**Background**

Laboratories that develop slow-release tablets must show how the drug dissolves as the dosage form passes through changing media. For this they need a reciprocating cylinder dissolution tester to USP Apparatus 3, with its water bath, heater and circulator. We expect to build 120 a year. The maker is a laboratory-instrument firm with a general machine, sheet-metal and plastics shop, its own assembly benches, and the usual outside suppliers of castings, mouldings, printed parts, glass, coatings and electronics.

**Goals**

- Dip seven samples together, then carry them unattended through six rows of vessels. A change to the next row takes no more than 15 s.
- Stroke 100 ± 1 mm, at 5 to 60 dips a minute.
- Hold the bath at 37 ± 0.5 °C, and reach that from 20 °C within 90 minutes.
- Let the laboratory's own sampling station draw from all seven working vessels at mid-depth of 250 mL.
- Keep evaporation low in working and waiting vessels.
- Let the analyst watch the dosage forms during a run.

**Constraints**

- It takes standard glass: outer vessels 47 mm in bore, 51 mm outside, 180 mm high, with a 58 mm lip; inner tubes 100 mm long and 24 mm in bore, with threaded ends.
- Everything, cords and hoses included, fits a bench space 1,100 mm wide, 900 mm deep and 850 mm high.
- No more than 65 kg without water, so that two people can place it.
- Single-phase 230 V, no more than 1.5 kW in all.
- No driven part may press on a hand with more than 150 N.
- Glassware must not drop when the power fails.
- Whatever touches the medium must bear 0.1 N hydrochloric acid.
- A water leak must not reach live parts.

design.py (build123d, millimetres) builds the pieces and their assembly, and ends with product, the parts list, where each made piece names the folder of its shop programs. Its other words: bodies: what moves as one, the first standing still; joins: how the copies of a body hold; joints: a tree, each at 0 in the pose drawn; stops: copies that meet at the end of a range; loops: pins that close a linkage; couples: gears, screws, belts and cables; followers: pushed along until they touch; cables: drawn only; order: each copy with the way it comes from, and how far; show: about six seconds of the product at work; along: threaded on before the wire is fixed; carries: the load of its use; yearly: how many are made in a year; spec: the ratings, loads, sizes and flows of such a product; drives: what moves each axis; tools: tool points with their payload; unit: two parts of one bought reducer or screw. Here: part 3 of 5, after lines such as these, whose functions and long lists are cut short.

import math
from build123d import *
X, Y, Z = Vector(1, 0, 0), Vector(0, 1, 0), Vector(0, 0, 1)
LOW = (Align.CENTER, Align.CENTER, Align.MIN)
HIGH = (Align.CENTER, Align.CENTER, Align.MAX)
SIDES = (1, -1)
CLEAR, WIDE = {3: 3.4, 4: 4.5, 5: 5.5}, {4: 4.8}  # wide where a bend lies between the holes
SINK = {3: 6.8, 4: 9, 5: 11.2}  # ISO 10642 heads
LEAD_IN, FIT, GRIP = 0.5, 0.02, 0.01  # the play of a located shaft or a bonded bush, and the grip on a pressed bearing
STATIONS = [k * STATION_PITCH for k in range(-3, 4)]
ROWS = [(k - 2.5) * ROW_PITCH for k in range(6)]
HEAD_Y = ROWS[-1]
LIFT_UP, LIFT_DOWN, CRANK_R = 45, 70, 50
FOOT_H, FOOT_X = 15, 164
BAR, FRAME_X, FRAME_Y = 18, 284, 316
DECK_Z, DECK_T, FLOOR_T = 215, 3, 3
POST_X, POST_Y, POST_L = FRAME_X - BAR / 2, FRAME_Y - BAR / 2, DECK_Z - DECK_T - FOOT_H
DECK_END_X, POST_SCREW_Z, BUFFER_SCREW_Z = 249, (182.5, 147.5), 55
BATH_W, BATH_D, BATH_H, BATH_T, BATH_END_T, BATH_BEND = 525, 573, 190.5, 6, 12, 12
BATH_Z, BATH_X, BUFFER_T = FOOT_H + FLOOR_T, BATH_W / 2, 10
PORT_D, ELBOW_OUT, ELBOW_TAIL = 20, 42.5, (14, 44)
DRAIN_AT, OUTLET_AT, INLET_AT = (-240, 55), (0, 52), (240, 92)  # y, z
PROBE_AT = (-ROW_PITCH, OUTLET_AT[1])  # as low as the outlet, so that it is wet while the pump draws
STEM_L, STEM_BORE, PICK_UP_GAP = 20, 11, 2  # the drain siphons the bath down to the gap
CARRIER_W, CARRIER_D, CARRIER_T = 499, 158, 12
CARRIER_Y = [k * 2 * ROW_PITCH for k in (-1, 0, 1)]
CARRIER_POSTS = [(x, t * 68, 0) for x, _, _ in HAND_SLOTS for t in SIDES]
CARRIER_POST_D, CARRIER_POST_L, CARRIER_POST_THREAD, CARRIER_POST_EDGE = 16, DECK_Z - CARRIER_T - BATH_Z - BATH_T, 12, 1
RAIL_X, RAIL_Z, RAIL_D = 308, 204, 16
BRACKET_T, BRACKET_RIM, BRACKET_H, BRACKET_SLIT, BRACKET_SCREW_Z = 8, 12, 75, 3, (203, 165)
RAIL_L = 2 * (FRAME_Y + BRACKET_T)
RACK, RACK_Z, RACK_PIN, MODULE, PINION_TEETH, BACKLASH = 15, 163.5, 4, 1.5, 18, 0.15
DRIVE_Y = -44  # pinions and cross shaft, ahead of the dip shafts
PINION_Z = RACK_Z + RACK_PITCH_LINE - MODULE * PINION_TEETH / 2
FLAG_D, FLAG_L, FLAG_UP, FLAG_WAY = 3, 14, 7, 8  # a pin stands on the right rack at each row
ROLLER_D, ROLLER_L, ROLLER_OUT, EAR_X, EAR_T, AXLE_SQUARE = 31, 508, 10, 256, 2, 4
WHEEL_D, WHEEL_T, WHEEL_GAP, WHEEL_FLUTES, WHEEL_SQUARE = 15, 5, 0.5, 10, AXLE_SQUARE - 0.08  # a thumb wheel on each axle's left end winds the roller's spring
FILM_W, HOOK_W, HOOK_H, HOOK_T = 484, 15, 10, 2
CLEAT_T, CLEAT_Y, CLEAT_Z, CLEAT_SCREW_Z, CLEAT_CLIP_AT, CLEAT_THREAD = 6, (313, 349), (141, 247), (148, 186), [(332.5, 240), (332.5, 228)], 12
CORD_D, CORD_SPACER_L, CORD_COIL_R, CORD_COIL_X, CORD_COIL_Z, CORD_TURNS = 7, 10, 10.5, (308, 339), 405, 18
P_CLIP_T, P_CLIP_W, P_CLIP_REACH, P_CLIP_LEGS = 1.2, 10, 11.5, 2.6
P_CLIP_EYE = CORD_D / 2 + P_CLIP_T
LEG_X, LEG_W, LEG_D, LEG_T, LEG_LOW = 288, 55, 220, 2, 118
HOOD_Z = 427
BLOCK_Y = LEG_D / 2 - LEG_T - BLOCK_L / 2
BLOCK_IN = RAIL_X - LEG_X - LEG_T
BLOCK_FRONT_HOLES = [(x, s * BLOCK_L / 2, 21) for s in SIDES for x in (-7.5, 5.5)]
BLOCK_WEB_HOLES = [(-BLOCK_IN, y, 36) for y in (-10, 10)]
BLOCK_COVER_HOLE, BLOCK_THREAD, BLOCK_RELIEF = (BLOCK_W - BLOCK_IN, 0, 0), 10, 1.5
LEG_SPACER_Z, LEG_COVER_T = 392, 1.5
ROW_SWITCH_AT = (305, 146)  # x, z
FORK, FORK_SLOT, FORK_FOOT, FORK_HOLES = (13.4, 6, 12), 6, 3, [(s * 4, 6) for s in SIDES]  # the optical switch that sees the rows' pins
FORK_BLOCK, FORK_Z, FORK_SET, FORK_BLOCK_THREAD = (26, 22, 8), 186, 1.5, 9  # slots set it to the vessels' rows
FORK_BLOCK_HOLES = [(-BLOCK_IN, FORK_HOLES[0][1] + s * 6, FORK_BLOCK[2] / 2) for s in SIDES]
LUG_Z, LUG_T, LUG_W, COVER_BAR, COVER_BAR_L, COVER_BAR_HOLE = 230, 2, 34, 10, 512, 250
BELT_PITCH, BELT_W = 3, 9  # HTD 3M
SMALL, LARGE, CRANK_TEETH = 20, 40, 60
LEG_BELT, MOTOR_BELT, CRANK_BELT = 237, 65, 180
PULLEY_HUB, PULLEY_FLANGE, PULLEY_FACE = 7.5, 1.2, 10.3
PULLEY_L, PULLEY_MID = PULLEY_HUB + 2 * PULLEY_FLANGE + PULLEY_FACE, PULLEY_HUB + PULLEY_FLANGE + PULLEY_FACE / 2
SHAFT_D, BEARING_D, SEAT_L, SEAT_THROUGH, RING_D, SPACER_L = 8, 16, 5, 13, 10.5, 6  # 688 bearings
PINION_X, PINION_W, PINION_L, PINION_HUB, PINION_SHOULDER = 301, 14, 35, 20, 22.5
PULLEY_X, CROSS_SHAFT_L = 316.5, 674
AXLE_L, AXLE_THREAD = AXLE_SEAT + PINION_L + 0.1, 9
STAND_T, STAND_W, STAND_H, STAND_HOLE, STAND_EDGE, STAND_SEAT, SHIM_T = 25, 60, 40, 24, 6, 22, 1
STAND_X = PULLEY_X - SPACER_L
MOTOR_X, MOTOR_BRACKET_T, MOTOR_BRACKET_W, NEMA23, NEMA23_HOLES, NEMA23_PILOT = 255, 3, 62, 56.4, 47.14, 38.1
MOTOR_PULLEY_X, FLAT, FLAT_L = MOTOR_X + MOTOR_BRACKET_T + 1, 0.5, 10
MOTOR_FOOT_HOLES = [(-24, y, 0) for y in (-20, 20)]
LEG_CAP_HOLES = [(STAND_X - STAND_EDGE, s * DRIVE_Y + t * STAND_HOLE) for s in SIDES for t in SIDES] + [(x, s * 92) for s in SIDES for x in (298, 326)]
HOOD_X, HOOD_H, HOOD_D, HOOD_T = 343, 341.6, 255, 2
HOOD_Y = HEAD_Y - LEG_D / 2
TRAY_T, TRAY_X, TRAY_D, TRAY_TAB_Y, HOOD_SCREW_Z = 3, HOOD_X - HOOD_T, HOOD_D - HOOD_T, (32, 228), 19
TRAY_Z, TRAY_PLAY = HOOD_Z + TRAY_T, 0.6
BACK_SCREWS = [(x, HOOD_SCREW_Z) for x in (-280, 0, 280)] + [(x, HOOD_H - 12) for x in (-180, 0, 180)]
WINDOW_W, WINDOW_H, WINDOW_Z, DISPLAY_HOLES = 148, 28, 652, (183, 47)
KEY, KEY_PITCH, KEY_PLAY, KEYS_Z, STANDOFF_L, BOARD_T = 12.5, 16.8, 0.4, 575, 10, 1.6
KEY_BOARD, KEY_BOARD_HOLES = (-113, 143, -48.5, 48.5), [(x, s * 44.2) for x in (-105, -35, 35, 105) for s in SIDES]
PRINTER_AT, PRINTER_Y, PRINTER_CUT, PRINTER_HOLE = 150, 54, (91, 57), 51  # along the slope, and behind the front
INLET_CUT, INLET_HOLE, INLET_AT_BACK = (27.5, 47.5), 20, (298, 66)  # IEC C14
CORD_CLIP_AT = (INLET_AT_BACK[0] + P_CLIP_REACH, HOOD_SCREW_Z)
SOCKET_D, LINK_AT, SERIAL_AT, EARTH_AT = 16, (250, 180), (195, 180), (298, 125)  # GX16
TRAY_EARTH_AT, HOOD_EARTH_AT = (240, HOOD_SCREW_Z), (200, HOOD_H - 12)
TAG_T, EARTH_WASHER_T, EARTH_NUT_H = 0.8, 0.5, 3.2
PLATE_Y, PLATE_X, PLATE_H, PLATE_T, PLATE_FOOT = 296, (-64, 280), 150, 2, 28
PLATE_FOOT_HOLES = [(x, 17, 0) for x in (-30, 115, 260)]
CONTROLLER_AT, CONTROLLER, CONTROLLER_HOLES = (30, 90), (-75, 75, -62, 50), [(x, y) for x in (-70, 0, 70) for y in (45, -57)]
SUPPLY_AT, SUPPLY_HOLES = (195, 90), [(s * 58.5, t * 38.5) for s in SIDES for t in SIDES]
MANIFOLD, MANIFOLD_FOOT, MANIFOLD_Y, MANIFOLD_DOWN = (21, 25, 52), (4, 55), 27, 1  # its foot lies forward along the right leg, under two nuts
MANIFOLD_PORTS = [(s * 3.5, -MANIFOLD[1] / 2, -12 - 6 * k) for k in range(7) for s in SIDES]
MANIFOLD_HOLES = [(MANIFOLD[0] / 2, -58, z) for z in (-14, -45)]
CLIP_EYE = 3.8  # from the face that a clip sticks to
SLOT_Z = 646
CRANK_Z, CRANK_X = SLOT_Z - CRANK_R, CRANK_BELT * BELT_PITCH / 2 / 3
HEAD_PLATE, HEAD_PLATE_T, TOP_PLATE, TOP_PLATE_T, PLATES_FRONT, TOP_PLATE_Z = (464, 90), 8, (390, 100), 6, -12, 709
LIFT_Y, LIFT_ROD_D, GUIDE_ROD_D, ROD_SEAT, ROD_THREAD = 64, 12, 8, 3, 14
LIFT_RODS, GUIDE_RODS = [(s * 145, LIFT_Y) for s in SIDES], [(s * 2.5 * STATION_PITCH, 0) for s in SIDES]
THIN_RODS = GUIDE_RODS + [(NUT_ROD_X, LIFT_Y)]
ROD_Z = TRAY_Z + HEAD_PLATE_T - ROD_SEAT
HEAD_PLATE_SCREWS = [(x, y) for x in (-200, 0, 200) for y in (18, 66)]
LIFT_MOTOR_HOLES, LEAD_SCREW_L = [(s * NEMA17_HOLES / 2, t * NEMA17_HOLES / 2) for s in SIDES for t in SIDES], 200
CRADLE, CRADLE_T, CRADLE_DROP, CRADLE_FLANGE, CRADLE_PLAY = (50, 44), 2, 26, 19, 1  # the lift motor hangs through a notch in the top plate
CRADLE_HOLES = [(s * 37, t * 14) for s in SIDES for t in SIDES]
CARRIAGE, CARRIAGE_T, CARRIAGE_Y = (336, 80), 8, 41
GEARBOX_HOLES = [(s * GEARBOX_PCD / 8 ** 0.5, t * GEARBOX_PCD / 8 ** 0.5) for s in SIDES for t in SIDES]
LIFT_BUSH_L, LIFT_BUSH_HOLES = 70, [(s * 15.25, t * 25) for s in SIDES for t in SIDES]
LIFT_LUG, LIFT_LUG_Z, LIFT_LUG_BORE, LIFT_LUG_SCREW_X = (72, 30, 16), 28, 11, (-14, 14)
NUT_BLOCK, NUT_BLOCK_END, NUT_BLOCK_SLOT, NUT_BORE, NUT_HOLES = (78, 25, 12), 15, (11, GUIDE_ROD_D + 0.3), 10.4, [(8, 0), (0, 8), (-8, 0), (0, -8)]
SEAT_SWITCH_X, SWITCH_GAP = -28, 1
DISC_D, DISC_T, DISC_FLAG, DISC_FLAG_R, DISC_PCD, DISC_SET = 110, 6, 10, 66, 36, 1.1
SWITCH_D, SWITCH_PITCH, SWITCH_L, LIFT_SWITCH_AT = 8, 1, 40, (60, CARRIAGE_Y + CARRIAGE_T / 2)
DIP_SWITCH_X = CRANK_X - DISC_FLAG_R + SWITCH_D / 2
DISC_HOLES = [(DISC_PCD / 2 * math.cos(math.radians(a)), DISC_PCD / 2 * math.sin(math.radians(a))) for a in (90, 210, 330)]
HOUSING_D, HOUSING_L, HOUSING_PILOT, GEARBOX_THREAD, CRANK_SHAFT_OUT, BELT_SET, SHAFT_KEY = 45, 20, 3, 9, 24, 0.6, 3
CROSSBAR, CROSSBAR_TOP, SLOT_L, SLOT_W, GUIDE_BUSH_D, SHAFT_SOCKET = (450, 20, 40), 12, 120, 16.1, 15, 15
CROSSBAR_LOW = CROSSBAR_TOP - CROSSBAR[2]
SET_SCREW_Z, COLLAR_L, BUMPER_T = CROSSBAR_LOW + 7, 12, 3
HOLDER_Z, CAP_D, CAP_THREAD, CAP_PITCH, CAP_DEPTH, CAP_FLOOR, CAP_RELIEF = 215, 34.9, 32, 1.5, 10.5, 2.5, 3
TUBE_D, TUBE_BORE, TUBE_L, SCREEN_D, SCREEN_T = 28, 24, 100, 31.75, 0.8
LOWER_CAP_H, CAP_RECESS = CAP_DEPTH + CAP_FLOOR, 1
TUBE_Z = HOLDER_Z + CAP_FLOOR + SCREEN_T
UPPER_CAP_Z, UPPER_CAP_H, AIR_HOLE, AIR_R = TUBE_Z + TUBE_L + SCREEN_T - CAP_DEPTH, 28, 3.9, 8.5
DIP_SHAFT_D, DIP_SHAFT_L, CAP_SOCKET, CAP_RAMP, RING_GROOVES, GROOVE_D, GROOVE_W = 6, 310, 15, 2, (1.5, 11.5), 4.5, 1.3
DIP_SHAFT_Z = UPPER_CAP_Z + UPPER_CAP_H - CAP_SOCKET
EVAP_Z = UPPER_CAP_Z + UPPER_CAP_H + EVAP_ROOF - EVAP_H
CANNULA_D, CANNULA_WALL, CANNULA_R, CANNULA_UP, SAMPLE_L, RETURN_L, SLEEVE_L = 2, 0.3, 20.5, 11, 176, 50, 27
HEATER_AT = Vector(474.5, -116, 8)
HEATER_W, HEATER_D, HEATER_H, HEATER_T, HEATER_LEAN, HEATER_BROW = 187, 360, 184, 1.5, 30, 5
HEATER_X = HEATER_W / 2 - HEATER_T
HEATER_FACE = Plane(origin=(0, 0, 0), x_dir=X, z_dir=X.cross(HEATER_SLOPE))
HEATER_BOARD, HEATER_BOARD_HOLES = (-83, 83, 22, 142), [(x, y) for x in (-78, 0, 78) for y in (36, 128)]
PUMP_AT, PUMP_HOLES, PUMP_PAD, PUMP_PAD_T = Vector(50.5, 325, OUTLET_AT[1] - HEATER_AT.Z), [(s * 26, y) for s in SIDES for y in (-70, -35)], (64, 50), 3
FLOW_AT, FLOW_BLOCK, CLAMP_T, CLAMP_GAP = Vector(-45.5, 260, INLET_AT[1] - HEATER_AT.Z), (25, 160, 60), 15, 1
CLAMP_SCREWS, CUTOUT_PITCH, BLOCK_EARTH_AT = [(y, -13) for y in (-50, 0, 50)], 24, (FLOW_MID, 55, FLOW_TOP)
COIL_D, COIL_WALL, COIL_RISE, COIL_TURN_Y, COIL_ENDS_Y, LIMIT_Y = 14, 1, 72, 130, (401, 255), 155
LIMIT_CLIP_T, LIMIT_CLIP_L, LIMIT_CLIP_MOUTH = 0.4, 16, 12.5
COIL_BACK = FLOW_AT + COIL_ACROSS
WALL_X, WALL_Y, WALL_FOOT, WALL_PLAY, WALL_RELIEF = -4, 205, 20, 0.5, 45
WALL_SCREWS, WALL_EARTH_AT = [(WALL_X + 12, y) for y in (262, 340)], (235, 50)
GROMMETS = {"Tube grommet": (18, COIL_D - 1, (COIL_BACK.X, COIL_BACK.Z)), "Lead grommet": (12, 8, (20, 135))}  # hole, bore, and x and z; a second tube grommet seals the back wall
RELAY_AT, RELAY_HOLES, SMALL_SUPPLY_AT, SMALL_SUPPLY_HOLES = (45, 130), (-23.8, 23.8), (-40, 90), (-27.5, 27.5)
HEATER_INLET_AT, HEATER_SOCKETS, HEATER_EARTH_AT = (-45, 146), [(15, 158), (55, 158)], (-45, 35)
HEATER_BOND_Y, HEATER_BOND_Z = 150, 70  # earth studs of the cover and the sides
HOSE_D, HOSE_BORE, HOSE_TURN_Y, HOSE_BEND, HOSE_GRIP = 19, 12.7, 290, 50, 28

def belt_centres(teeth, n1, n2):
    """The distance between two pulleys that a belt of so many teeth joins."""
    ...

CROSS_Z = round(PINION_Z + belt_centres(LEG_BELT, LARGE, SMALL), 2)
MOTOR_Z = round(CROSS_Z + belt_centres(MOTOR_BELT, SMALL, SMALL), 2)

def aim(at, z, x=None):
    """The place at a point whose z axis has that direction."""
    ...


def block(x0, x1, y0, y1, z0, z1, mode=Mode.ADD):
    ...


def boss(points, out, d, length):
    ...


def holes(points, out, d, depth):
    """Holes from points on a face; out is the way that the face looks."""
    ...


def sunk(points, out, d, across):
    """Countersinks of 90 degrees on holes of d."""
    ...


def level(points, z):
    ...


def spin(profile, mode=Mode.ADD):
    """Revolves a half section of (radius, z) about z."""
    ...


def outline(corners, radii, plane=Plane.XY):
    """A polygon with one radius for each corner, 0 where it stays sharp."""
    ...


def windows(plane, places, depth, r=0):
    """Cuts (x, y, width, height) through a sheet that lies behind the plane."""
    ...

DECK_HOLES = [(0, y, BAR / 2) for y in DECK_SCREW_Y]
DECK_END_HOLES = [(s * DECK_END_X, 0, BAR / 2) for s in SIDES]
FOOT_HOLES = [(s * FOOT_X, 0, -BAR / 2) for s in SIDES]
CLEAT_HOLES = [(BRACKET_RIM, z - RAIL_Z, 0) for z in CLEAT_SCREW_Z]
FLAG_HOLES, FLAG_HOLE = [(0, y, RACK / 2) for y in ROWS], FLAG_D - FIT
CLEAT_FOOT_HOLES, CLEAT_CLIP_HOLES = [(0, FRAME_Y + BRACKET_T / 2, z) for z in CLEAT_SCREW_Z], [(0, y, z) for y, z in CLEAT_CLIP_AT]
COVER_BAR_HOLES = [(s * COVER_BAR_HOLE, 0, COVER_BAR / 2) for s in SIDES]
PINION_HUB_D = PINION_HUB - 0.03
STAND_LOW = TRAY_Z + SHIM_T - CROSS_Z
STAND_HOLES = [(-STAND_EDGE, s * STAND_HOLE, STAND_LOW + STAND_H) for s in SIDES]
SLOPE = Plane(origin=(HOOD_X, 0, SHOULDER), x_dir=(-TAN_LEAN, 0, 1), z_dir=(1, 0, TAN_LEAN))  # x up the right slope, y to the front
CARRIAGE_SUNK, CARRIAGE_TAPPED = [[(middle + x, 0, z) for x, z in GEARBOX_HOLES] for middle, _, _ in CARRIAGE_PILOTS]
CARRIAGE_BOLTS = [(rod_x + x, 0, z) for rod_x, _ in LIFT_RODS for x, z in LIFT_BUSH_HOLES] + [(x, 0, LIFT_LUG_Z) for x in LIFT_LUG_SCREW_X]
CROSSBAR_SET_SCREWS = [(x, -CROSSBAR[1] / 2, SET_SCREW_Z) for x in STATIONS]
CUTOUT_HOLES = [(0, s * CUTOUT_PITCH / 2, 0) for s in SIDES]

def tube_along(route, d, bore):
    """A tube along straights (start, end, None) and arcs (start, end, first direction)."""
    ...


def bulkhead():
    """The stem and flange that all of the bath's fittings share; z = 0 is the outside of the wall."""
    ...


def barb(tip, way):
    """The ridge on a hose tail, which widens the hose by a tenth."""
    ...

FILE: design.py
def make_bath_elbow():
    with BuildPart() as elbow:
        bulkhead()
        boss([(0, 0, 8)], Z, 22, ELBOW_OUT + 2)
        boss([(0, 0, ELBOW_OUT)], Y, HOSE_D, ELBOW_TAIL[0])
        boss([(0, 0, ELBOW_OUT)], Y, HOSE_BORE, ELBOW_TAIL[1])
        barb((0, ELBOW_TAIL[1], ELBOW_OUT), Y)
        holes([(0, 0, -STEM_L)], -Z, STEM_BORE, STEM_L + ELBOW_OUT + 6)
        holes([(0, ELBOW_TAIL[1], ELBOW_OUT)], Y, 10, ELBOW_TAIL[1])
    return elbow.part


def make_drain_cock():
    """Its hose tail points to the rear, above the frame's rail."""
    with BuildPart() as cock:
        bulkhead()
        spin([(0, 8), (12, 8), (13, 12), (13, 34), (10, 40), (3, 40), (3, 44), (5.5, 44), (5.5, 52), (0, 52)])
        boss([(0, 0, 24)], Y, HOSE_BORE, ELBOW_TAIL[1])
        barb((0, ELBOW_TAIL[1], 24), Y)
        holes([(0, 0, -STEM_L)], -Z, STEM_BORE, 34)
        holes([(0, ELBOW_TAIL[1], 24)], Y, 8, ELBOW_TAIL[1] - 8)
    return cock.part


def make_drain_pick_up():
    """An elbow in the drain's stem, in the stem's axes; its mouth faces the bath's floor."""
    drop, turn = DRAIN_AT[1] - BATH_Z - BATH_T - PICK_UP_GAP, 12
    corners = [(0, 0, turn - STEM_L), (0, 0, -STEM_L), (turn, 0, -STEM_L - turn), (drop, 0, -STEM_L - turn)]
    return tube_along(list(zip(corners, corners[1:], (None, -Z, None))), STEM_BORE + 2 * FIT, 8)


def make_bath_probe():
    with BuildPart() as probe:
        bulkhead()
        boss([(0, 0, 8)], Z, 10, 6)
        boss([(0, 0, -STEM_L)], -Z, 4, 20)
    return probe.part


def make_hose(route):
    return tube_along(route, HOSE_D, HOSE_BORE)


def make_hose_clip():
    with BuildPart() as clip:
        Cylinder(HOSE_D / 2 + 0.7, 9)
        block(-6, 6, HOSE_D / 2, HOSE_D / 2 + 6, -4.5, 4.5)
        Hole(HOSE_D / 2)
        boss([(6, HOSE_D / 2 + 3, 0)], X, 6, 4)
    return clip.part


def make_grommet(name):
    """The sheet lies under z = 0."""
    hole, bore, _ = GROMMETS[name]
    r, rim, t = hole / 2, hole / 2 + 1.5, HEATER_T
    with BuildPart() as grommet:
        spin([(bore / 2, 2), (rim, 2), (rim, 0), (r, 0), (r, -t), (rim, -t), (rim, -t - 2), (bore / 2, -t - 2)])
    return grommet.part


PUMP_INLET, PUMP_OUTLET = (36, 64), (36, 62)  # where the hoses grip, from the impeller's middle


def make_pump():
    """A magnetic-drive centrifugal pump: the inlet points to +y, the outlet to +z."""
    seat = HEATER_T + PUMP_PAD_T - PUMP_AT.Z
    with BuildPart() as pump:
        boss([(0, -14, 0)], Y, 64, 28)
        boss([(0, -14, 0)], -Y, 54, 70)
        block(-PUMP_PAD[0] / 2, PUMP_PAD[0] / 2, -77, -28, seat, seat + 8)
        block(-12, 12, -77, -28, seat, 0)
        boss([(0, 0, 0)], Y, HOSE_BORE, PUMP_INLET[1])
        boss([(0, 0, 0)], Z, HOSE_BORE, PUMP_OUTLET[1])
        barb((0, PUMP_INLET[1], 0), Y)
        barb((0, 0, PUMP_OUTLET[1]), Z)
        holes([(0, 10, 0)], Y, 54, 20)
        holes([(0, PUMP_INLET[1], 0)], Y, 10, PUMP_INLET[1])
        holes([(0, 0, PUMP_OUTLET[1])], Z, 10, PUMP_OUTLET[1])
        holes(level(PUMP_HOLES, seat), -Z, 4, 8)
    return pump.part


def snap_disc(z):
    """A half-inch thermostat with its reset button and two tabs."""
    with Locations((0, 0, z)):
        Cylinder(7.5, 11, align=LOW)
        Cylinder(1.5, 15, align=LOW)
        with GridLocations(9, 0, 2, 1):
            Box(0.8, 6.3, 20, align=LOW)


def make_cutout():
    with BuildPart() as cutout:
        with BuildSketch():
            SlotOverall(CUTOUT_PITCH + 8, 8, rotation=90)
        extrude(amount=0.8)
        snap_disc(0)
        holes(CUTOUT_HOLES, -Z, CLEAR[3], 0.8)
    return cutout.part


def make_bath_limit():
    """The same switch on the saddle of a spring clip, about the tube's axis."""
    with BuildPart() as limit:
        snap_disc(COIL_D / 2 + LIMIT_CLIP_T)
    return limit.part


def make_limit_clip():
    """Its cup is crimped round the switch, and it snaps over the tube from the side."""
    r, y = COIL_D / 2 + LIMIT_CLIP_T, LIMIT_CLIP_L / 2
    with BuildPart() as clip:
        boss([(0, -y, 0)], Y, 2 * r, LIMIT_CLIP_L)
        boss([(0, 0, COIL_D / 2)], Z, 15 + 2 * LIMIT_CLIP_T, 3 + LIMIT_CLIP_T)
        holes([(0, 0, r + 3)], Z, 15, 3)
        holes([(0, y, 0)], Y, COIL_D, LIMIT_CLIP_L)
        block(-LIMIT_CLIP_MOUTH / 2, LIMIT_CLIP_MOUTH / 2, -y, y, -r, 0, Mode.SUBTRACT)
    return clip.part


def make_relay():
    with BuildPart() as relay:
        Box(45, 60, 23, align=LOW)
        for y in RELAY_HOLES:
            block(-5, 5, y - 6.5, y + 6.5, 3, 23, Mode.SUBTRACT)
        holes([(0, y, 0) for y in RELAY_HOLES], -Z, CLEAR[4], 3)
        boss([(s * 14, t * 22, 23) for s in SIDES for t in SIDES], Z, 8, 2.5)
    return relay.part


SUPPLIES = {"Power supply": ((159, 97, 30), 7, 9.5, 17), "Heater power supply": ((78, 51, 28), 5, 7.62, 14)}  # size; count, pitch and room of the terminals


def make_power_supply(name, mounting):
    """An enclosed supply with its row of terminals at +x."""
    (length, w, h), terminals, pitch, step = SUPPLIES[name]
    with BuildPart() as supply:
        block(-length / 2, length / 2 - step, -w / 2, w / 2, 0, h)
        block(-length / 2, length / 2, -w / 2, w / 2, 0, 3.5)
        block(length / 2 - step, length / 2 - 2, -terminals * pitch / 2, terminals * pitch / 2, 0, h - 13)
        boss([(length / 2 - step / 2 - 1, (k - (terminals - 1) / 2) * pitch, h - 13) for k in range(terminals)], Z, 0.7 * pitch, 2.5)
        windows(Plane.XY.offset(h), [(x - step / 2, 0, 3, w - 16) for x in range(20 - length // 2, length // 2 - 15, 10)], 1)
        holes(level(mounting, 0), -Z, 3, 3)
    return supply.part


def make_mains_inlet():
    """IEC C14 with a fuse drawer and a two-pole rocker."""
    with BuildPart() as inlet:
        extrude(outline([(-25, -4), (-15.5, -25.7), (15.5, -25.7), (25, -4), (25, 4), (15.5, 25.7), (-15.5, 25.7), (-25, 4)], [2] * 8), amount=3, dir=Z)
        with BuildSketch():
            RectangleRounded(INLET_CUT[0] - 0.4, INLET_CUT[1] - 0.4, 2.3)
        extrude(amount=-24)
        extrude(outline([(-12.3, -21.8), (12.3, -21.8), (12.3, -10.2), (7.3, -5.2), (-7.3, -5.2), (-12.3, -10.2)], [], Plane.XY.offset(3)), amount=16.5, dir=-Z, mode=Mode.SUBTRACT)
        with Locations((-7, -15.5, -14), (7, -15.5, -14), (0, -11.5, -14)):
            Box(2, 4, 15.5, align=LOW)
        with Locations((-7, 14, -24), (7, 14, -24), (0, -11.5, -24)):
            Box(0.8, 4.8, 8, align=HIGH)
        block(-12, 12, -3.5, 4, 3, 3.6)
        block(-9, 9, 8, 20, 3, 6)
        holes([(s * INLET_HOLE, 0, 3) for s in SIDES], Z, CLEAR[3], 3)
        sunk([(s * INLET_HOLE, 0, 3) for s in SIDES], Z, CLEAR[3], SINK[3])
    return inlet.part


def make_cord_connector():
    """IEC C13, angled down, in the inlet's axes."""
    eye = CORD_SPACER_L + P_CLIP_EYE
    with BuildPart() as connector:
        extrude(outline([(-12.3, -21.8), (12.3, -21.8), (12.3, -10.2), (7.3, -5.2), (-7.3, -5.2), (-12.3, -10.2)], [], Plane.XY.offset(3)), amount=16.5, dir=-Z)
        block(-13, 13, -26, -4.5, 3, 2 * eye - 3)
        boss([(0, -26, eye)], -Y, 11, 12)
        with Locations((-7, -15.5, -14), (7, -15.5, -14), (0, -11.5, -14)):
            Box(1.95, 4.2, 16, align=LOW, mode=Mode.SUBTRACT)  # the contacts grip the inlet's blades
    return connector.part


def make_mains_plug():
    """CEE 7/7; the cord leaves along +z."""
    with BuildPart() as plug:
        spin([(0, 0), (18, 0), (18, 20), (12, 36), (6.5, 42), (5, 62), (0, 62)])
        boss([(s * 9.5, 0, 0) for s in SIDES], -Z, 4.8, 19)
    return plug.part


def make_cord_clip():
    """A P-clip about its screw; the cord runs along y, on the -x side."""
    with BuildPart() as clip:
        block(-P_CLIP_REACH, P_CLIP_W / 2, -P_CLIP_W / 2, P_CLIP_W / 2, 0, P_CLIP_LEGS)
        boss([(-P_CLIP_REACH, -P_CLIP_W / 2, P_CLIP_EYE)], Y, 2 * P_CLIP_EYE, P_CLIP_W)
        holes([(-P_CLIP_REACH, P_CLIP_W / 2, P_CLIP_EYE)], Y, CORD_D, P_CLIP_W)
        holes([(0, 0, 0)], -Z, 4.4, P_CLIP_LEGS)
    return clip.part


def make_socket():
    """GX16: the panel's back lies on the flange."""
    with BuildPart() as socket:
        spin([(0, -10), (8, -10), (8, -2.5), (9.5, -2.5), (9.5, 0), (8, 0), (8, 11.5), (6.6, 11.5), (6.6, 2), (0, 2)])
        with Locations((0, 0, 2)):
            with PolarLocations(3.8, 5):
                Cylinder(0.75, 7, align=LOW)
    return socket.part


def make_plug():
    with BuildPart() as plug:
        spin([(8, 5.5), (9.3, 5.5), (9.3, 14), (7.5, 15), (7.5, 30), (4.5, 38), (0, 38), (0, 11.5), (8, 11.5)])
    return plug.part


def make_earth_tag():
    with BuildPart() as tag:
        Cylinder(4, TAG_T, align=LOW)
        block(0, 14, -2, 2, 0, TAG_T)
        block(8, 14, -2, 2, 0, 4)
        holes([(0, 0, 0)], -Z, 4.3, TAG_T)
    return tag.part


def make_display():
    """A 40 x 4 character module; z = 0 is the front of its board."""
    with BuildPart() as display:
        Box(190, 54, BOARD_T, align=HIGH)
        Box(168, 41, STANDOFF_L - 1.5, align=LOW)
        block(-90, -85, -11.5, 11.5, -10, 0)  # ribbon socket
        holes([(s * DISPLAY_HOLES[0] / 2, t * DISPLAY_HOLES[1] / 2, 0) for s in SIDES for t in SIDES], Z, 3.5, BOARD_T)
    return display.part


def make_display_glass():
    with BuildPart() as glass:
        block(-WINDOW_W / 2 - 4, WINDOW_W / 2 + 4, -WINDOW_H / 2 - 4, WINDOW_H / 2 + 4, STANDOFF_L - 1.5, STANDOFF_L - 0.6)
    return glass.part


def make_printer():
    """An impact panel printer with its paper door and slot."""
    with BuildPart() as printer:
        extrude(outline([(-56, 0), (56, 0), (52, 12), (-44, 12), (-56, 6)], [0, 0, 4, 6, 2], Plane.XZ), amount=32, both=True)
        Box(PRINTER_CUT[0] - 1.6, PRINTER_CUT[1] - 1.6, 50, align=HIGH)
        windows(Plane.XY.offset(12), [(22, 0, 2, 50), (-30, 0, 0.8, 54), (38, 0, 0.8, 54)], 2)
        boss([(-37, y, 12) for y in (-12, 12)], Z, 7, 0.8)
        holes([(s * PRINTER_HOLE, 0, 12) for s in SIDES], Z, CLEAR[3], 12)
        holes([(s * PRINTER_HOLE, 0, 12) for s in SIDES], Z, 6.5, 9)
    return printer.part


def make_line_clip():
    """A self-adhesive clip whose eye, along x, takes a station's two lines or one lead."""
    with BuildPart() as clip:
        Box(12, 12, 1.5, align=HIGH)
        Box(4, 8, 7, align=HIGH)
        block(-2, 2, -2.6, 2.6, -CLIP_EYE - 2.1, 2.1 - CLIP_EYE, Mode.SUBTRACT)
    return clip.part


# Where the copies stand


def belt_drive(centre, axis, toward, screws, teeth, n1, n2):
    """The places of a belt and its two pulleys, with the teeth in the grooves; centre is the first hub's end, and screws the way that the set screws point."""
    second = Vector(centre) + toward * belt_centres(teeth, n1, n2)
    return aim(centre, axis, toward) * Pos(0, 0, PULLEY_MID - BELT_W / 2), aim(centre, axis, screws), aim(second, axis, screws) * Rot(0, 0, teeth % 2 * 180 / n2)


def on(places, points, out):
    """Places on the faces of copies, each looking along out in the copy's own axes."""
    return [place * aim(p, out) for place in places for p in points]


def moved_by(points, by):
    return [Vector(p) + Vector(by) for p in points]


def half_turn(s):
    return Rot(0, 0, 0 if s > 0 else 180)


def u_route(x0, y0, x1, y1, z):
    """A hose that runs to the rear, across, and forward again."""
    rear = HOSE_TURN_Y + HOSE_BEND
    corners = level([(x0, y0), (x0, HOSE_TURN_Y), (x0 + HOSE_BEND, rear), (x1 - HOSE_BEND, rear), (x1, HOSE_TURN_Y), (x1, y1)], z)
    return list(zip(corners, corners[1:], (None, Y, None, X, None)))


def earth_stack(stud, foot, way, metal, *tiers):
    """The pieces of an earth point, from the stud up, and their places. Each tier of tags has a lock washer and a nut of its own."""
    layers = [("Earth washer", EARTH_WASHER_T, None)] * (len(tiers) > 1)  # under an incoming earth, it bites the bare sheet
    for tags in tiers:
        layers += [("Earth tag", TAG_T, out) for out in tags] + [("Earth washer", EARTH_WASHER_T, None), ("Earth nut", EARTH_NUT_H, None)]
    stack, up = [(stud, aim(foot.position, way))], metal
    for name, t, out in layers:
        stack.append((name, aim(foot.position + way * up, way, out)))
        up += t
    return stack


CORNERS = [(s, t) for s in SIDES for t in (-1, 1)]  # right front, right rear, left front, left rear
HOOD, HEATER = Pos(0, HOOD_Y, HOOD_Z), Pos(HEATER_AT)
FACE = HEATER * HEATER_FACE.location * Pos(0, 0, -HEATER_T)  # inside the heater's front
FRONT = aim((0, HOOD_Y + HOOD_T, 0), -Y, X)  # inside the hood's front
BACK = HOOD * Pos(0, TRAY_D, 0)
PLATE = Pos(0, PLATE_Y, TRAY_Z)
HEAD, TOP, CARRIAGE_AT = Pos(0, HEAD_Y, TRAY_Z), Pos(0, HEAD_Y, TOP_PLATE_Z), Pos(0, HEAD_Y + CARRIAGE_Y, CRANK_Z)
CROSS_Y, CARRIAGE_BACK = HEAD_Y + DRIVE_Y, HEAD_Y + CARRIAGE_Y + CARRIAGE_T
LEG_DRIVES = [belt_drive((s * PULLEY_X, CROSS_Y, CROSS_Z), X * s, -Z, Z, LEG_BELT, SMALL, LARGE) for s in SIDES]
MOTOR_DRIVE = belt_drive((MOTOR_PULLEY_X, CROSS_Y, CROSS_Z), X, Z, Z, MOTOR_BELT, SMALL, SMALL)
CRANK_DRIVE = belt_drive((-CRANK_X, HEAD_Y + CARRIAGE_Y - 1, CRANK_Z), -Y, X, X, CRANK_BELT, CRANK_TEETH, CRANK_TEETH)
CRANK_SEATS = [aim((s * CRANK_X, CARRIAGE_BACK, CRANK_Z), -Y, X) for s in (-1, 1)]
LIFT_BUSH_Z = [CRANK_Z - LIFT_BUSH_L / 2 - LIFT_DOWN, CRANK_Z + LIFT_BUSH_L / 2 + LIFT_UP]
PORTS = [aim((BATH_X, y, z), X, -Z) for y, z in (OUTLET_AT, INLET_AT, DRAIN_AT, PROBE_AT)]
CLIPS = [Vector(x - 26, HEAD_Y - 30 - 7 * (6 - k), HOOD_Z) for k, x in enumerate(STATIONS)]
ELBOW_X, PUMP_PORT, FLOW_PORT = BATH_X + ELBOW_OUT, HEATER_AT + PUMP_AT, HEATER_AT + FLOW_AT
SUCTION_ROUTE = u_route(ELBOW_X, OUTLET_AT[0] + ELBOW_TAIL[0], PUMP_PORT.X, PUMP_PORT.Y + PUMP_INLET[0], PUMP_PORT.Z)
RETURN_ROUTE = u_route(ELBOW_X, INLET_AT[0] + ELBOW_TAIL[0], FLOW_PORT.X, HEATER_AT.Y + COIL_ENDS_Y[0] - HOSE_GRIP, FLOW_PORT.Z)
LINK_TURN = 36
LINK_CORNERS = [PUMP_AT + Z * PUMP_OUTLET[0], Vector(PUMP_AT.X, PUMP_AT.Y, COIL_BACK.Z - LINK_TURN), *[Vector(COIL_BACK.X, y, COIL_BACK.Z) for y in (PUMP_AT.Y - LINK_TURN, COIL_ENDS_Y[1] - HOSE_GRIP)]]
LINK_ROUTE = list(zip(LINK_CORNERS, LINK_CORNERS[1:], (None, Z, None)))

AT = {}

# Base
AT["Frame post"] = [Pos(s * POST_X, t * POST_Y, FOOT_H) * half_turn(-t) for s, t in CORNERS]
AT["Lower side rail"] = [Pos(s * POST_X, 0, FOOT_H + BAR / 2) for s in SIDES]
AT["Upper side rail"] = [Pos(s * POST_X, 0, FOOT_H + POST_L - BAR / 2) for s in SIDES]
AT["Lower cross rail"] = [Pos(0, t * POST_Y, FOOT_H + BAR / 2) for t in (-1, 1)]
AT["Upper cross rail"] = [Pos(0, t * POST_Y, FOOT_H + POST_L - BAR / 2) for t in (-1, 1)]
AT["Frame floor"] = [Pos(0, 0, FOOT_H)]
AT["Levelling foot"] = on(AT["Lower cross rail"], FOOT_HOLES, Z)
AT["Deck"] = [Pos(0, 0, DECK_Z - DECK_T)]
AT["Deck screw"] = on(AT["Upper side rail"], moved_by(DECK_HOLES, Z * DECK_T), Z)
AT["Deck end screw"] = on(AT["Upper cross rail"], moved_by(DECK_END_HOLES, Z * DECK_T), Z)
AT["Post screw"] = [aim((s * (FRAME_X - BAR), -POST_Y, z), X * -s) for s in SIDES for z in POST_SCREW_Z]  # they close the front posts' spare fixing holes
AT["Bath trough"] = [Pos(0, 0, BATH_Z)]
AT["Left bath end"] = [Pos(-BATH_X, 0, BATH_Z)]
AT["Right bath end"] = [Pos(BATH_X - BATH_END_T, 0, BATH_Z)]
AT["Bath buffer"] = [Pos(s * (BATH_X - BATH_END_T / 2), t * (BATH_D + BUFFER_T) / 2, BATH_Z) * half_turn(t) for s, t in CORNERS]
AT["Buffer screw"] = on(AT["Bath buffer"], [(0, BUFFER_T / 2, BUFFER_SCREW_Z - BATH_Z)], Y)
AT["Bath elbow"], AT["Drain cock"], AT["Bath temperature probe"] = PORTS[:2], PORTS[2:3], PORTS[3:]
AT["Drain pick-up"], AT["Bulkhead gasket"] = AT["Drain cock"], PORTS
AT["Bulkhead nut"] = [p * Pos(0, 0, -BATH_END_T - 7) for p in PORTS]
AT["Carrier"] = [Pos(0, y, DECK_Z) for y in CARRIER_Y]
AT["Carrier post"] = on(AT["Carrier"], level(CARRIER_POSTS, -CARRIER_T - CARRIER_POST_L), Z)
AT["Carrier screw"] = on(AT["Carrier"], CARRIER_POSTS, Z)
AT["Vessel"] = [Pos(x, y, DECK_Z) for y in ROWS for x in STATIONS]
AT["Corner bracket"] = [aim((s * RAIL_X, t * (FRAME_Y + BRACKET_T / 2), RAIL_Z), Y * -s, X * s) for s, t in CORNERS]
AT["Roller ear"] = [aim((s * POST_X, t * RAIL_L / 2, BRACKET_SCREW_Z[0]), Y * t, X * s) for s, t in CORNERS]
AT["Upper bracket screw"] = [p * Pos(0, 0, EAR_T) for p in AT["Roller ear"]]
AT["Lower bracket screw"] = [aim((s * POST_X, t * RAIL_L / 2, BRACKET_SCREW_Z[1]), Y * t) for s, t in CORNERS]
AT["Rail"] = [aim((s * RAIL_X, 0, RAIL_Z), Y) for s in SIDES]
AT["Rail set screw"] = on(AT["Corner bracket"], [(0, BRACKET_RIM, 0)], Y)
AT["Row bumper"] = [aim((s * RAIL_X, t * FRAME_Y, RAIL_Z), Y * -t) for s, t in CORNERS]
AT["Rack"] = [Pos(s * RAIL_X, 0, RACK_Z) for s in SIDES]
AT["Rack pin"] = on(AT["Rack"], [(0, -RAIL_L / 2, 0)], Y)
AT["Rack screw"] = on(AT["Rack"], [(0, RAIL_L / 2, 0)], Y)

AT["Row flag"] = on(AT["Rack"][:1], moved_by(FLAG_HOLES, Z * FLAG_UP), -Z)
AT["Roller axle"] = AT["Cover roller"] = [aim((0, t * (RAIL_L / 2 + ROLLER_OUT), BRACKET_SCREW_Z[0]), X, Z) for t in (-1, 1)]
AT["Tension wheel"] = [p * Pos(0, 0, -EAR_X - EAR_T - WHEEL_GAP - WHEEL_T) for p in AT["Roller axle"]]
AT["Cord cleat"] = [Pos(RAIL_X + BRACKET_RIM, 0, 0)]
AT["Cleat screw"] = on(AT["Corner bracket"][1:2], moved_by(CLEAT_HOLES, X * CLEAT_T), X)
CLEAT_CLIPS = [AT["Cord cleat"][0] * aim(Vector(p) + X * x, out, -Y) for p, x, out in zip(CLEAT_CLIP_HOLES, (0, CLEAT_T), (-X, X))]
AT["Cleat clip screw"] = [p * Pos(0, 0, P_CLIP_LEGS) for p in CLEAT_CLIPS]

# Legs and row drive
AT["Leg"] = [Pos(s * RAIL_X, HEAD_Y, RAIL_Z) * half_turn(s) for s in SIDES]
AT["Leg cap"] = [p * Pos(0, 0, HOOD_Z - RAIL_Z) for p in AT["Leg"]]
AT["Bush block"] = [Pos(s * RAIL_X, HEAD_Y + t * BLOCK_Y, RAIL_Z) * half_turn(s) for s, t in CORNERS]
AT["Rail bush"] = on(AT["Bush block"], [(0, 0, 0)], Y)
AT["Leg face screw"] = [aim((s * (RAIL_X + x), HEAD_Y + t * LEG_D / 2, RAIL_Z + z), Y * t) for s, t in CORNERS for x, _, z in BLOCK_FRONT_HOLES[:2]]
AT["Bar lug"] = [Pos(s * LEG_X, HEAD_Y + t * BLOCK_Y, LUG_Z) * half_turn(s) for s, t in CORNERS]
AT["Bush block screw"] = on(AT["Bush block"], moved_by(BLOCK_WEB_HOLES, -X * (LEG_T + LUG_T)), -X)
COVER_BARS = [Pos(0, HEAD_Y + t * BLOCK_Y, LUG_Z - COVER_BAR / 2) for t in (-1, 1)]
AT["Front cover bar"], AT["Rear cover bar"] = COVER_BARS[:1], COVER_BARS[1:]
AT["Front film hook"], AT["Rear film hook"] = [[p * aim((0, 0, COVER_BAR / 2 + HOOK_T), -Z, X)] for p in COVER_BARS]
AT["Film lip"] = [AT["Front film hook"][0], AT["Rear film hook"][0] * half_turn(-1)]  # both point to the working row
AT["Cover bar screw"] = on(COVER_BARS, moved_by(COVER_BAR_HOLES, Z * LUG_T), Z)
AT["Leg spacer"] = on(AT["Bush block"], [(-BLOCK_IN, 0, LEG_SPACER_Z - RAIL_Z)], X)
AT["Leg spacer screw"] = on(AT["Leg spacer"], [(0, 0, -LEG_T)], -Z)
AT["Leg cover"] = [p * Pos(BLOCK_COVER_HOLE) for p in AT["Leg"]]
AT["Leg cover screw"] = on(AT["Leg cover"], [(LEG_COVER_T, s * BLOCK_Y, z) for s in SIDES for z in (0, LEG_SPACER_Z - RAIL_Z)], X)
AT["Pinion axle"] = [aim((s * (LEG_X + LEG_T), CROSS_Y, PINION_Z), X * s) for s in SIDES]
AT["Axle screw"] = on(AT["Pinion axle"], [(0, 0, -LEG_T)], -Z)
AT["Axle end screw"] = on(AT["Pinion axle"], [(0, 0, AXLE_L)], Z)
AT["Pinion"] = [aim((s * PINION_X, CROSS_Y, PINION_Z), X * s, Z) for s in SIDES]
AT["Pinion bearing inner"] = AT["Pinion bearing outer"] = on(AT["Pinion"], [(0, 0, 0), (0, 0, PINION_L - SEAT_L)], Z)
AT["Leg belt"], AT["Small pulley"], AT["Pinion pulley"] = [list(places) for places in zip(*LEG_DRIVES)]
AT["Small pulley"].append(MOTOR_DRIVE[2])
AT["Motor belt"], AT["Cross shaft pulley"] = [MOTOR_DRIVE[0]], [MOTOR_DRIVE[1]]
AT["Cross shaft"] = [aim((0, CROSS_Y, CROSS_Z), X, Z)]
AT["Shaft stand"] = [Pos(s * STAND_X, CROSS_Y, CROSS_Z) * half_turn(s) for s in SIDES]
AT["Stand screw"] = on(AT["Shaft stand"], STAND_HOLES, Z)
AT["Stand bearing inner"] = AT["Stand bearing outer"] = on(AT["Shaft stand"], [(-SEAT_L, 0, 0), (-STAND_SEAT, 0, 0)], X)
AT["Stand sleeve"] = on(AT["Shaft stand"], [(SEAT_L - STAND_SEAT, 0, 0)], X)
AT["Stand shim"] = on(AT["Shaft stand"], level(STAND_HOLES, STAND_LOW - SHIM_T), Z)
AT["Shaft spacer"] = on(AT["Shaft stand"], [(0, 0, 0)], X) + [CRANK_SEATS[1] * Pos(0, 0, HOUSING_PILOT)]
AT["Motor bracket"] = [Pos(MOTOR_X, CROSS_Y, TRAY_Z)]
AT["Bracket nut"] = on(AT["Motor bracket"], level(MOTOR_FOOT_HOLES, MOTOR_BRACKET_T), Z)
AT["Motor bracket screw"] = on(AT["Motor bracket"], level(MOTOR_FOOT_HOLES, -TRAY_T), -Z)
AT["Row motor"] = [aim((MOTOR_X, CROSS_Y, MOTOR_Z), X, Y)]
AT["Row motor shaft"] = [MOTOR_DRIVE[2] * Pos(0, 0, -MOTOR_BRACKET_T - 1)]
ROW_MOTOR_HOLES = [(s * NEMA23_HOLES / 2, t * NEMA23_HOLES / 2) for s in SIDES for t in SIDES]
AT["Row motor screw"] = on(AT["Row motor"], level(ROW_MOTOR_HOLES, -5), -Z)
AT["Row motor nut"] = on(AT["Row motor"], level(ROW_MOTOR_HOLES, MOTOR_BRACKET_T), Z)
AT["Row home switch"] = [aim((ROW_SWITCH_AT[0], HEAD_Y + LEG_D / 2 + 4.2, ROW_SWITCH_AT[1]), Y, X)]
AT["Flag switch block"] = AT["Flag switch"] = [Pos(RAIL_X, HEAD_Y, FORK_Z)]
AT["Flag block screw"] = on(AT["Flag switch block"], moved_by(FORK_BLOCK_HOLES, -X * LEG_T), -X)
AT["Flag switch screw"] = on(AT["Flag switch"], level(FORK_HOLES, -FORK_FOOT), -Z)

# Tray, hood and electronics
AT["Tray"] = AT["Hood front"] = AT["Right hood side"] = AT["Left hood side"] = [HOOD]
AT["Tray screw"] = [Pos(s * x, HEAD_Y + y, TRAY_Z) for s in SIDES for x, y in LEG_CAP_HOLES[2:]]
AT["Tray nut"] = [HOOD * aim((s * (TRAY_X - TRAY_T), y, HOOD_SCREW_Z), X * -s) for s in SIDES for y in TRAY_TAB_Y] + on([BACK], [(x, -TRAY_T, z) for x, z in BACK_SCREWS[:3] + [CORD_CLIP_AT]], -Y)
AT["Hood screw"] = [HOOD * aim((s * HOOD_X, y, HOOD_SCREW_Z), X * s) for s in SIDES for y in TRAY_TAB_Y]
AT["Hood nut"] = on([BACK], [(x, -HOOD_T, z) for x, z in BACK_SCREWS[3:]], -Y)
AT["Hood back"] = [BACK]
AT["Back screw"] = on([BACK], [(x, HOOD_T, z) for x, z in BACK_SCREWS], Y)
HOOD_POSTS = [(s * DISPLAY_HOLES[0] / 2, WINDOW_Z + t * DISPLAY_HOLES[1] / 2) for s in SIDES for t in SIDES] + [(x, KEYS_Z + z) for x, z in KEY_BOARD_HOLES]
AT["Weld standoff"], AT["Heater standoff"] = on([FRONT], level(HOOD_POSTS, 0), -Z), on([FACE], level(HEATER_BOARD_HOLES, 0), -Z)
AT["Board screw"] = [p * Pos(0, 0, STANDOFF_L + BOARD_T) for p in AT["Weld standoff"] + AT["Heater standoff"]]
AT["Display"] = AT["Display glass"] = [FRONT * Pos(0, WINDOW_Z, -STANDOFF_L)]
AT["Key mat"] = [FRONT * Pos(0, KEYS_Z, 0)]
AT["Keyboard board"] = [FRONT * Pos(0, KEYS_Z, -STANDOFF_L - BOARD_T)]
AT["Printer"] = [HOOD * Pos(0, PRINTER_Y, 0) * SLOPE.location * Pos(PRINTER_AT, 0, 0)]
AT["Printer screw"] = on(AT["Printer"], [(s * PRINTER_HOLE, 0, 3) for s in SIDES], Z)
AT["Printer nut"] = on(AT["Printer"], [(s * PRINTER_HOLE, 0, -HOOD_T) for s in SIDES], -Z)
AT["Mains inlet"] = [BACK * aim((INLET_AT_BACK[0], HOOD_T, INLET_AT_BACK[1]), Y, -X), HEATER * aim((HEATER_INLET_AT[0], HEATER_D, HEATER_INLET_AT[1]), Y, -X)]
AT["Cord connector"] = AT["Mains inlet"][:1]
AT["Cord spacer"] = [BACK * aim((CORD_CLIP_AT[0], HOOD_T, CORD_CLIP_AT[1]), Y, X)]
AT["Cord clip"] = [AT["Cord spacer"][0] * Pos(0, 0, CORD_SPACER_L + k * P_CLIP_LEGS) * half_turn(s) for k, s in enumerate(SIDES)] + CLEAT_CLIPS
AT["Cord clip screw"] = [AT["Cord clip"][1] * Pos(0, 0, P_CLIP_LEGS)]
AT["Mains plug"] = [aim((HEATER_AT.X, HOSE_TURN_Y, 18), -X, Y)]
AT["Inlet screw"] = on(AT["Mains inlet"], [(s * INLET_HOLE, 0, 3) for s in SIDES], Z)
AT["Inlet nut"] = [p * aim((s * INLET_HOLE, 0, -t), -Z) for p, t in zip(AT["Mains inlet"], (HOOD_T, HEATER_T)) for s in SIDES]
AT["Signal socket"] = on([BACK], [(x, 0, z) for x, z in (LINK_AT, SERIAL_AT)], Y) + on([HEATER], [(x, HEATER_D - HEATER_T, z) for x, z in HEATER_SOCKETS], Y)
AT["Socket nut"] = [p * Pos(0, 0, t) for p, t in zip(AT["Signal socket"], (HOOD_T, HOOD_T, HEATER_T, HEATER_T))]
AT["Signal plug"] = [AT["Signal socket"][k] for k in (0, 2, 3)]
EARTH_POINTS = [  # a stud with its foot and direction, the metal under its tags, and tier by tier the ways that they point; the incoming earth lies lowest
    ("Main earth stud", BACK * Pos(EARTH_AT[0], HOOD_T, EARTH_AT[1]), -Y, HOOD_T, [-Z], [-X]),
    ("Main earth stud", BACK * Pos(TRAY_EARTH_AT[0], 0, TRAY_EARTH_AT[1]), -Y, TRAY_T, [X], [-X], [Z]),
    ("Earth stud", BACK * Pos(HOOD_EARTH_AT[0], 0, HOOD_EARTH_AT[1]), -Y, HOOD_T, [-Z]),
    ("Main earth stud", HEATER * Pos(HEATER_EARTH_AT[0], HEATER_D, HEATER_EARTH_AT[1]), -Y, HEATER_T, [-X], [X], [Z]),
    ("Earth stud", HEATER * Pos(WALL_X + HEATER_T, *WALL_EARTH_AT), -X, HEATER_T, [Y, -Y, Z]),
    ("Earth weld stud", HEATER * Pos(0, HEATER_BOND_Y, HEATER_H - HEATER_T), -Z, 1, [X, -X, Y]),
    *[("Earth weld stud", HEATER * Pos(s * HEATER_X, HEATER_BOND_Y, HEATER_BOND_Z), X * -s, 1, [Z]) for s in SIDES],
]
EARTH_COPIES = [[] for point in EARTH_POINTS]
for point, stacked in zip(EARTH_POINTS, EARTH_COPIES):
    for name, place in earth_stack(*point):
        AT.setdefault(name, []).append(place)
        stacked.append(f"{name}-{len(AT[name])}")
AT["Earth tag"].append(aim(FLOW_PORT + BLOCK_EARTH_AT, Z, Y))
AT["Earth washer"].append(AT["Earth tag"][-1] * Pos(0, 0, TAG_T))
AT["Block earth screw"] = [AT["Earth washer"][-1] * Pos(0, 0, EARTH_WASHER_T)]
AT["Electronics plate"] = [PLATE]
AT["Plate nut"] = on([PLATE], level(PLATE_FOOT_HOLES, PLATE_T), Z)
AT["Plate screw"] = on([PLATE], level(PLATE_FOOT_HOLES, -TRAY_T), -Z)
AT["Controller standoff"] = on([PLATE], [(CONTROLLER_AT[0] + x, 0, CONTROLLER_AT[1] + z) for x, z in CONTROLLER_HOLES], Y)
AT["Controller board"] = [PLATE * aim((CONTROLLER_AT[0], 8, CONTROLLER_AT[1]), Y, -X)]
AT["Controller screw"] = on(AT["Controller board"], level(CONTROLLER_HOLES, BOARD_T), Z)
AT["Power supply"] = [PLATE * aim((SUPPLY_AT[0], PLATE_T, SUPPLY_AT[1]), Y, X)]
AT["Manifold"] = [Pos(LEG_X - MANIFOLD_FOOT[0] - MANIFOLD[0] / 2, HEAD_Y + MANIFOLD_Y, HOOD_Z - MANIFOLD_DOWN)]
AT["Manifold stud"] = on(AT["Manifold"], moved_by(MANIFOLD_HOLES, X * MANIFOLD_FOOT[0]), -X)
AT["Manifold nut"] = on(AT["Manifold"], MANIFOLD_HOLES, -X)
AT["Union sleeve"] = on(AT["Manifold"], MANIFOLD_PORTS, -Y)
AT["Line union"] = [p * Pos(0, 0, CANNULA_UP) for p in AT["Union sleeve"]]
AT["Line clip"] = [Pos(p) for p in CLIPS]
LEG_LEADS_Y, ROOF_LEADS_X, LOOPS_X = [HEAD_Y - DRIVE_Y + s * 7 for s in SIDES], (135, -87.5, 170), (-57, -26, -46)
CABLE_CLIPS = {
    "Leg-1": [aim((LEG_X + LEG_T, y, z), -X, Z) for y in LEG_LEADS_Y for z in (350, 260)],
    "Electronics plate-1": [aim((LOOPS_X[0], PLATE_Y + PLATE_T, 530), -Y, Z), *[aim((x, PLATE_Y, 550), Y, Z) for x in LOOPS_X[1:]]],
    "Hood front-1": [aim((x, y, HOOD_Z + HOOD_H - HOOD_T), Z, Y) for x in ROOF_LEADS_X for y in (170, 290)],
}
AT["Cable clip"] = [place for places in CABLE_CLIPS.values() for place in places]
CLIP_HOSTS = [host for host, places in CABLE_CLIPS.items() for place in places]

# Lift and dip
AT["Head plate"], AT["Top plate"], AT["Carriage plate"] = [HEAD], [TOP], [CARRIAGE_AT]
AT["Head plate screw"] = on([HEAD], level(HEAD_PLATE_SCREWS, -TRAY_T), -Z)
AT["Shaft bush"] = on([HEAD], [(x, 0, HEAD_PLATE_T) for x in STATIONS], Z)
AT["Lift rod"] = [Pos(x, HEAD_Y + y, ROD_Z) for x, y in LIFT_RODS]
AT["Guide rod"] = [Pos(x, HEAD_Y + y, ROD_Z) for x, y in THIN_RODS]
AT["Rod screw"] = on([HEAD], level(LIFT_RODS + THIN_RODS, 0), -Z) + on([TOP], level(LIFT_RODS + THIN_RODS, TOP_PLATE_T), Z)
AT["Lift bumper"] = [aim((x, HEAD_Y + y, z), way, X * way.Z) for z, way in zip(LIFT_BUSH_Z, (-Z, Z)) for x, y in LIFT_RODS]
AT["Stop collar"] = [p * Pos(0, 0, BUMPER_T) for p in AT["Lift bumper"]]
AT["Collar set screw"] = on(AT["Stop collar"], [(0, LIFT_ROD_D / 2 + 6, COLLAR_L / 2)], Y)
AT["Motor cradle"] = [TOP * Pos(0, LIFT_Y, TOP_PLATE_T - CRADLE_DROP)]
AT["Cradle screw"] = on(AT["Motor cradle"], level(CRADLE_HOLES, CRADLE_DROP + CRADLE_T), Z)
AT["Lift motor"] = AT["Lead screw"] = [AT["Motor cradle"][0] * aim((0, 0, 0), -Z, X)]
AT["Lift motor screw"] = on(AT["Motor cradle"], level(LIFT_MOTOR_HOLES, -CRADLE_T), -Z)
AT["Lift bush"] = [aim((x, CARRIAGE_BACK, CRANK_Z), Y, X) for x, _ in LIFT_RODS]
AT["Carriage screw"] = on([CARRIAGE_AT], CARRIAGE_BOLTS, -Y)
AT["Lift lug"] = [Pos(0, HEAD_Y + LIFT_Y, CRANK_Z + LIFT_LUG_Z)]
AT["Nut block"] = [AT["Lift lug"][0] * Pos(0, 0, -LIFT_LUG[2] / 2)]
AT["Lead nut"] = [AT["Nut block"][0] * aim((0, 0, -NUT_BLOCK[2]), -Z, X)]
AT["Seat switch"] = [AT["Nut block"][0] * Pos(SEAT_SWITCH_X, 0, -SWITCH_GAP)]
AT["Lead nut screw"] = on(AT["Lead nut"], level(NUT_HOLES, 3.5), Z)
AT["Dip gearmotor"] = AT["Dip gearmotor shaft"] = CRANK_SEATS[:1]
AT["Crank housing"] = AT["Crank shaft"] = CRANK_SEATS[1:]
AT["Gearbox screw"] = on([CARRIAGE_AT], CARRIAGE_SUNK, -Y)
AT["Housing screw"] = on(AT["Crank housing"], level(GEARBOX_HOLES, -HOUSING_L), -Z)
AT["Crank bearing inner"] = AT["Crank bearing outer"] = on(CRANK_SEATS[1:], [(0, 0, HOUSING_PILOT - SEAT_L), (0, 0, -HOUSING_L)], Z)
AT["Crank belt"], AT["Crank pulley"] = [CRANK_DRIVE[0]], list(CRANK_DRIVE[1:])
AT["Crank disc"] = [p * Pos(0, 0, PULLEY_L) for p in AT["Crank pulley"]]
AT["Disc pin"] = on(AT["Crank disc"], [(0, 0, DISC_T)], -Z)
AT["Disc screw"] = on(AT["Crank disc"], level(DISC_HOLES, DISC_T), Z)
AT["Roller spacer"] = on(AT["Crank disc"], [(0, CRANK_R, DISC_T)], Z)
AT["Crank roller"] = [p * Pos(0, 0, 5) for p in AT["Roller spacer"]]
AT["Crank pin screw"] = [p * Pos(0, 0, 5) for p in AT["Crank roller"]]
SET_SCREW_PULLEYS = AT["Pinion pulley"] + AT["Small pulley"] + AT["Cross shaft pulley"] + AT["Crank pulley"]
SET_SCREW_REACH = [PINION_HUB_D / 2] * 2 + [SHAFT_D / 2 - FLAT] * 4 + [SHAFT_D / 2] * 2
AT["Pulley set screw"] = [p * aim((r + 4, 0, PULLEY_HUB / 2), X) for p, r in zip(SET_SCREW_PULLEYS, SET_SCREW_REACH)]
AT["Lift home switch"] = [aim((LIFT_SWITCH_AT[0], HEAD_Y + LIFT_SWITCH_AT[1], CRANK_Z + CARRIAGE[1] / 2 + LIFT_UP + SWITCH_GAP), -Z, X)]
AT["Dip home switch"] = [CARRIAGE_AT * aim((DIP_SWITCH_X, -PULLEY_L, 0), -Y, X)]
AT["Switch nut"] = [
    *[aim((ROW_SWITCH_AT[0], HEAD_Y + LEG_D / 2 + y, ROW_SWITCH_AT[1]), way, X) for y, way in ((0, Y), (-LEG_T, -Y))],
    *[TOP * aim((*LIFT_SWITCH_AT, z), way) for z, way in ((0, -Z), (TOP_PLATE_T, Z))],
    *[CARRIAGE_AT * aim((DIP_SWITCH_X, y, 0), way) for y, way in ((0, -Y), (CARRIAGE_T, Y))],
    AT["Nut block"][0] * aim((SEAT_SWITCH_X, 0, -NUT_BLOCK[2]), -Z, Y),
]
AT["Crossbar"] = [Pos(0, HEAD_Y, SLOT_Z)]
AT["Crossbar bush"] = on(AT["Crossbar"], level(GUIDE_RODS, CROSSBAR_LOW + CROSSBAR[2] / 2), Z)
AT["Shaft set screw"] = on(AT["Crossbar"], [(x, -DIP_SHAFT_D / 2 - 6, z) for x, _, z in CROSSBAR_SET_SCREWS], -Y)

# Stations
AT["Dip shaft"] = [Pos(x, HEAD_Y, DIP_SHAFT_Z) for x in STATIONS]
AT["Shaft O-ring"] = on(AT["Dip shaft"], [(0, 0, z + GROOVE_W / 2) for z in RING_GROOVES], Z)
AT["Upper cap"] = [Pos(x, HEAD_Y, UPPER_CAP_Z) for x in STATIONS]
AT["Lower cap"] = [aim((x, HEAD_Y, HOLDER_Z + LOWER_CAP_H), -Z) for x in STATIONS]
AT["Inner tube"] = [Pos(x, HEAD_Y, TUBE_Z) for x in STATIONS]
AT["Screen"] = on(AT["Inner tube"], [(0, 0, -SCREEN_T), (0, 0, TUBE_L)], Z)
AT["Evaporation cap"] = [Pos(x, HEAD_Y, EVAP_Z) for x in STATIONS]
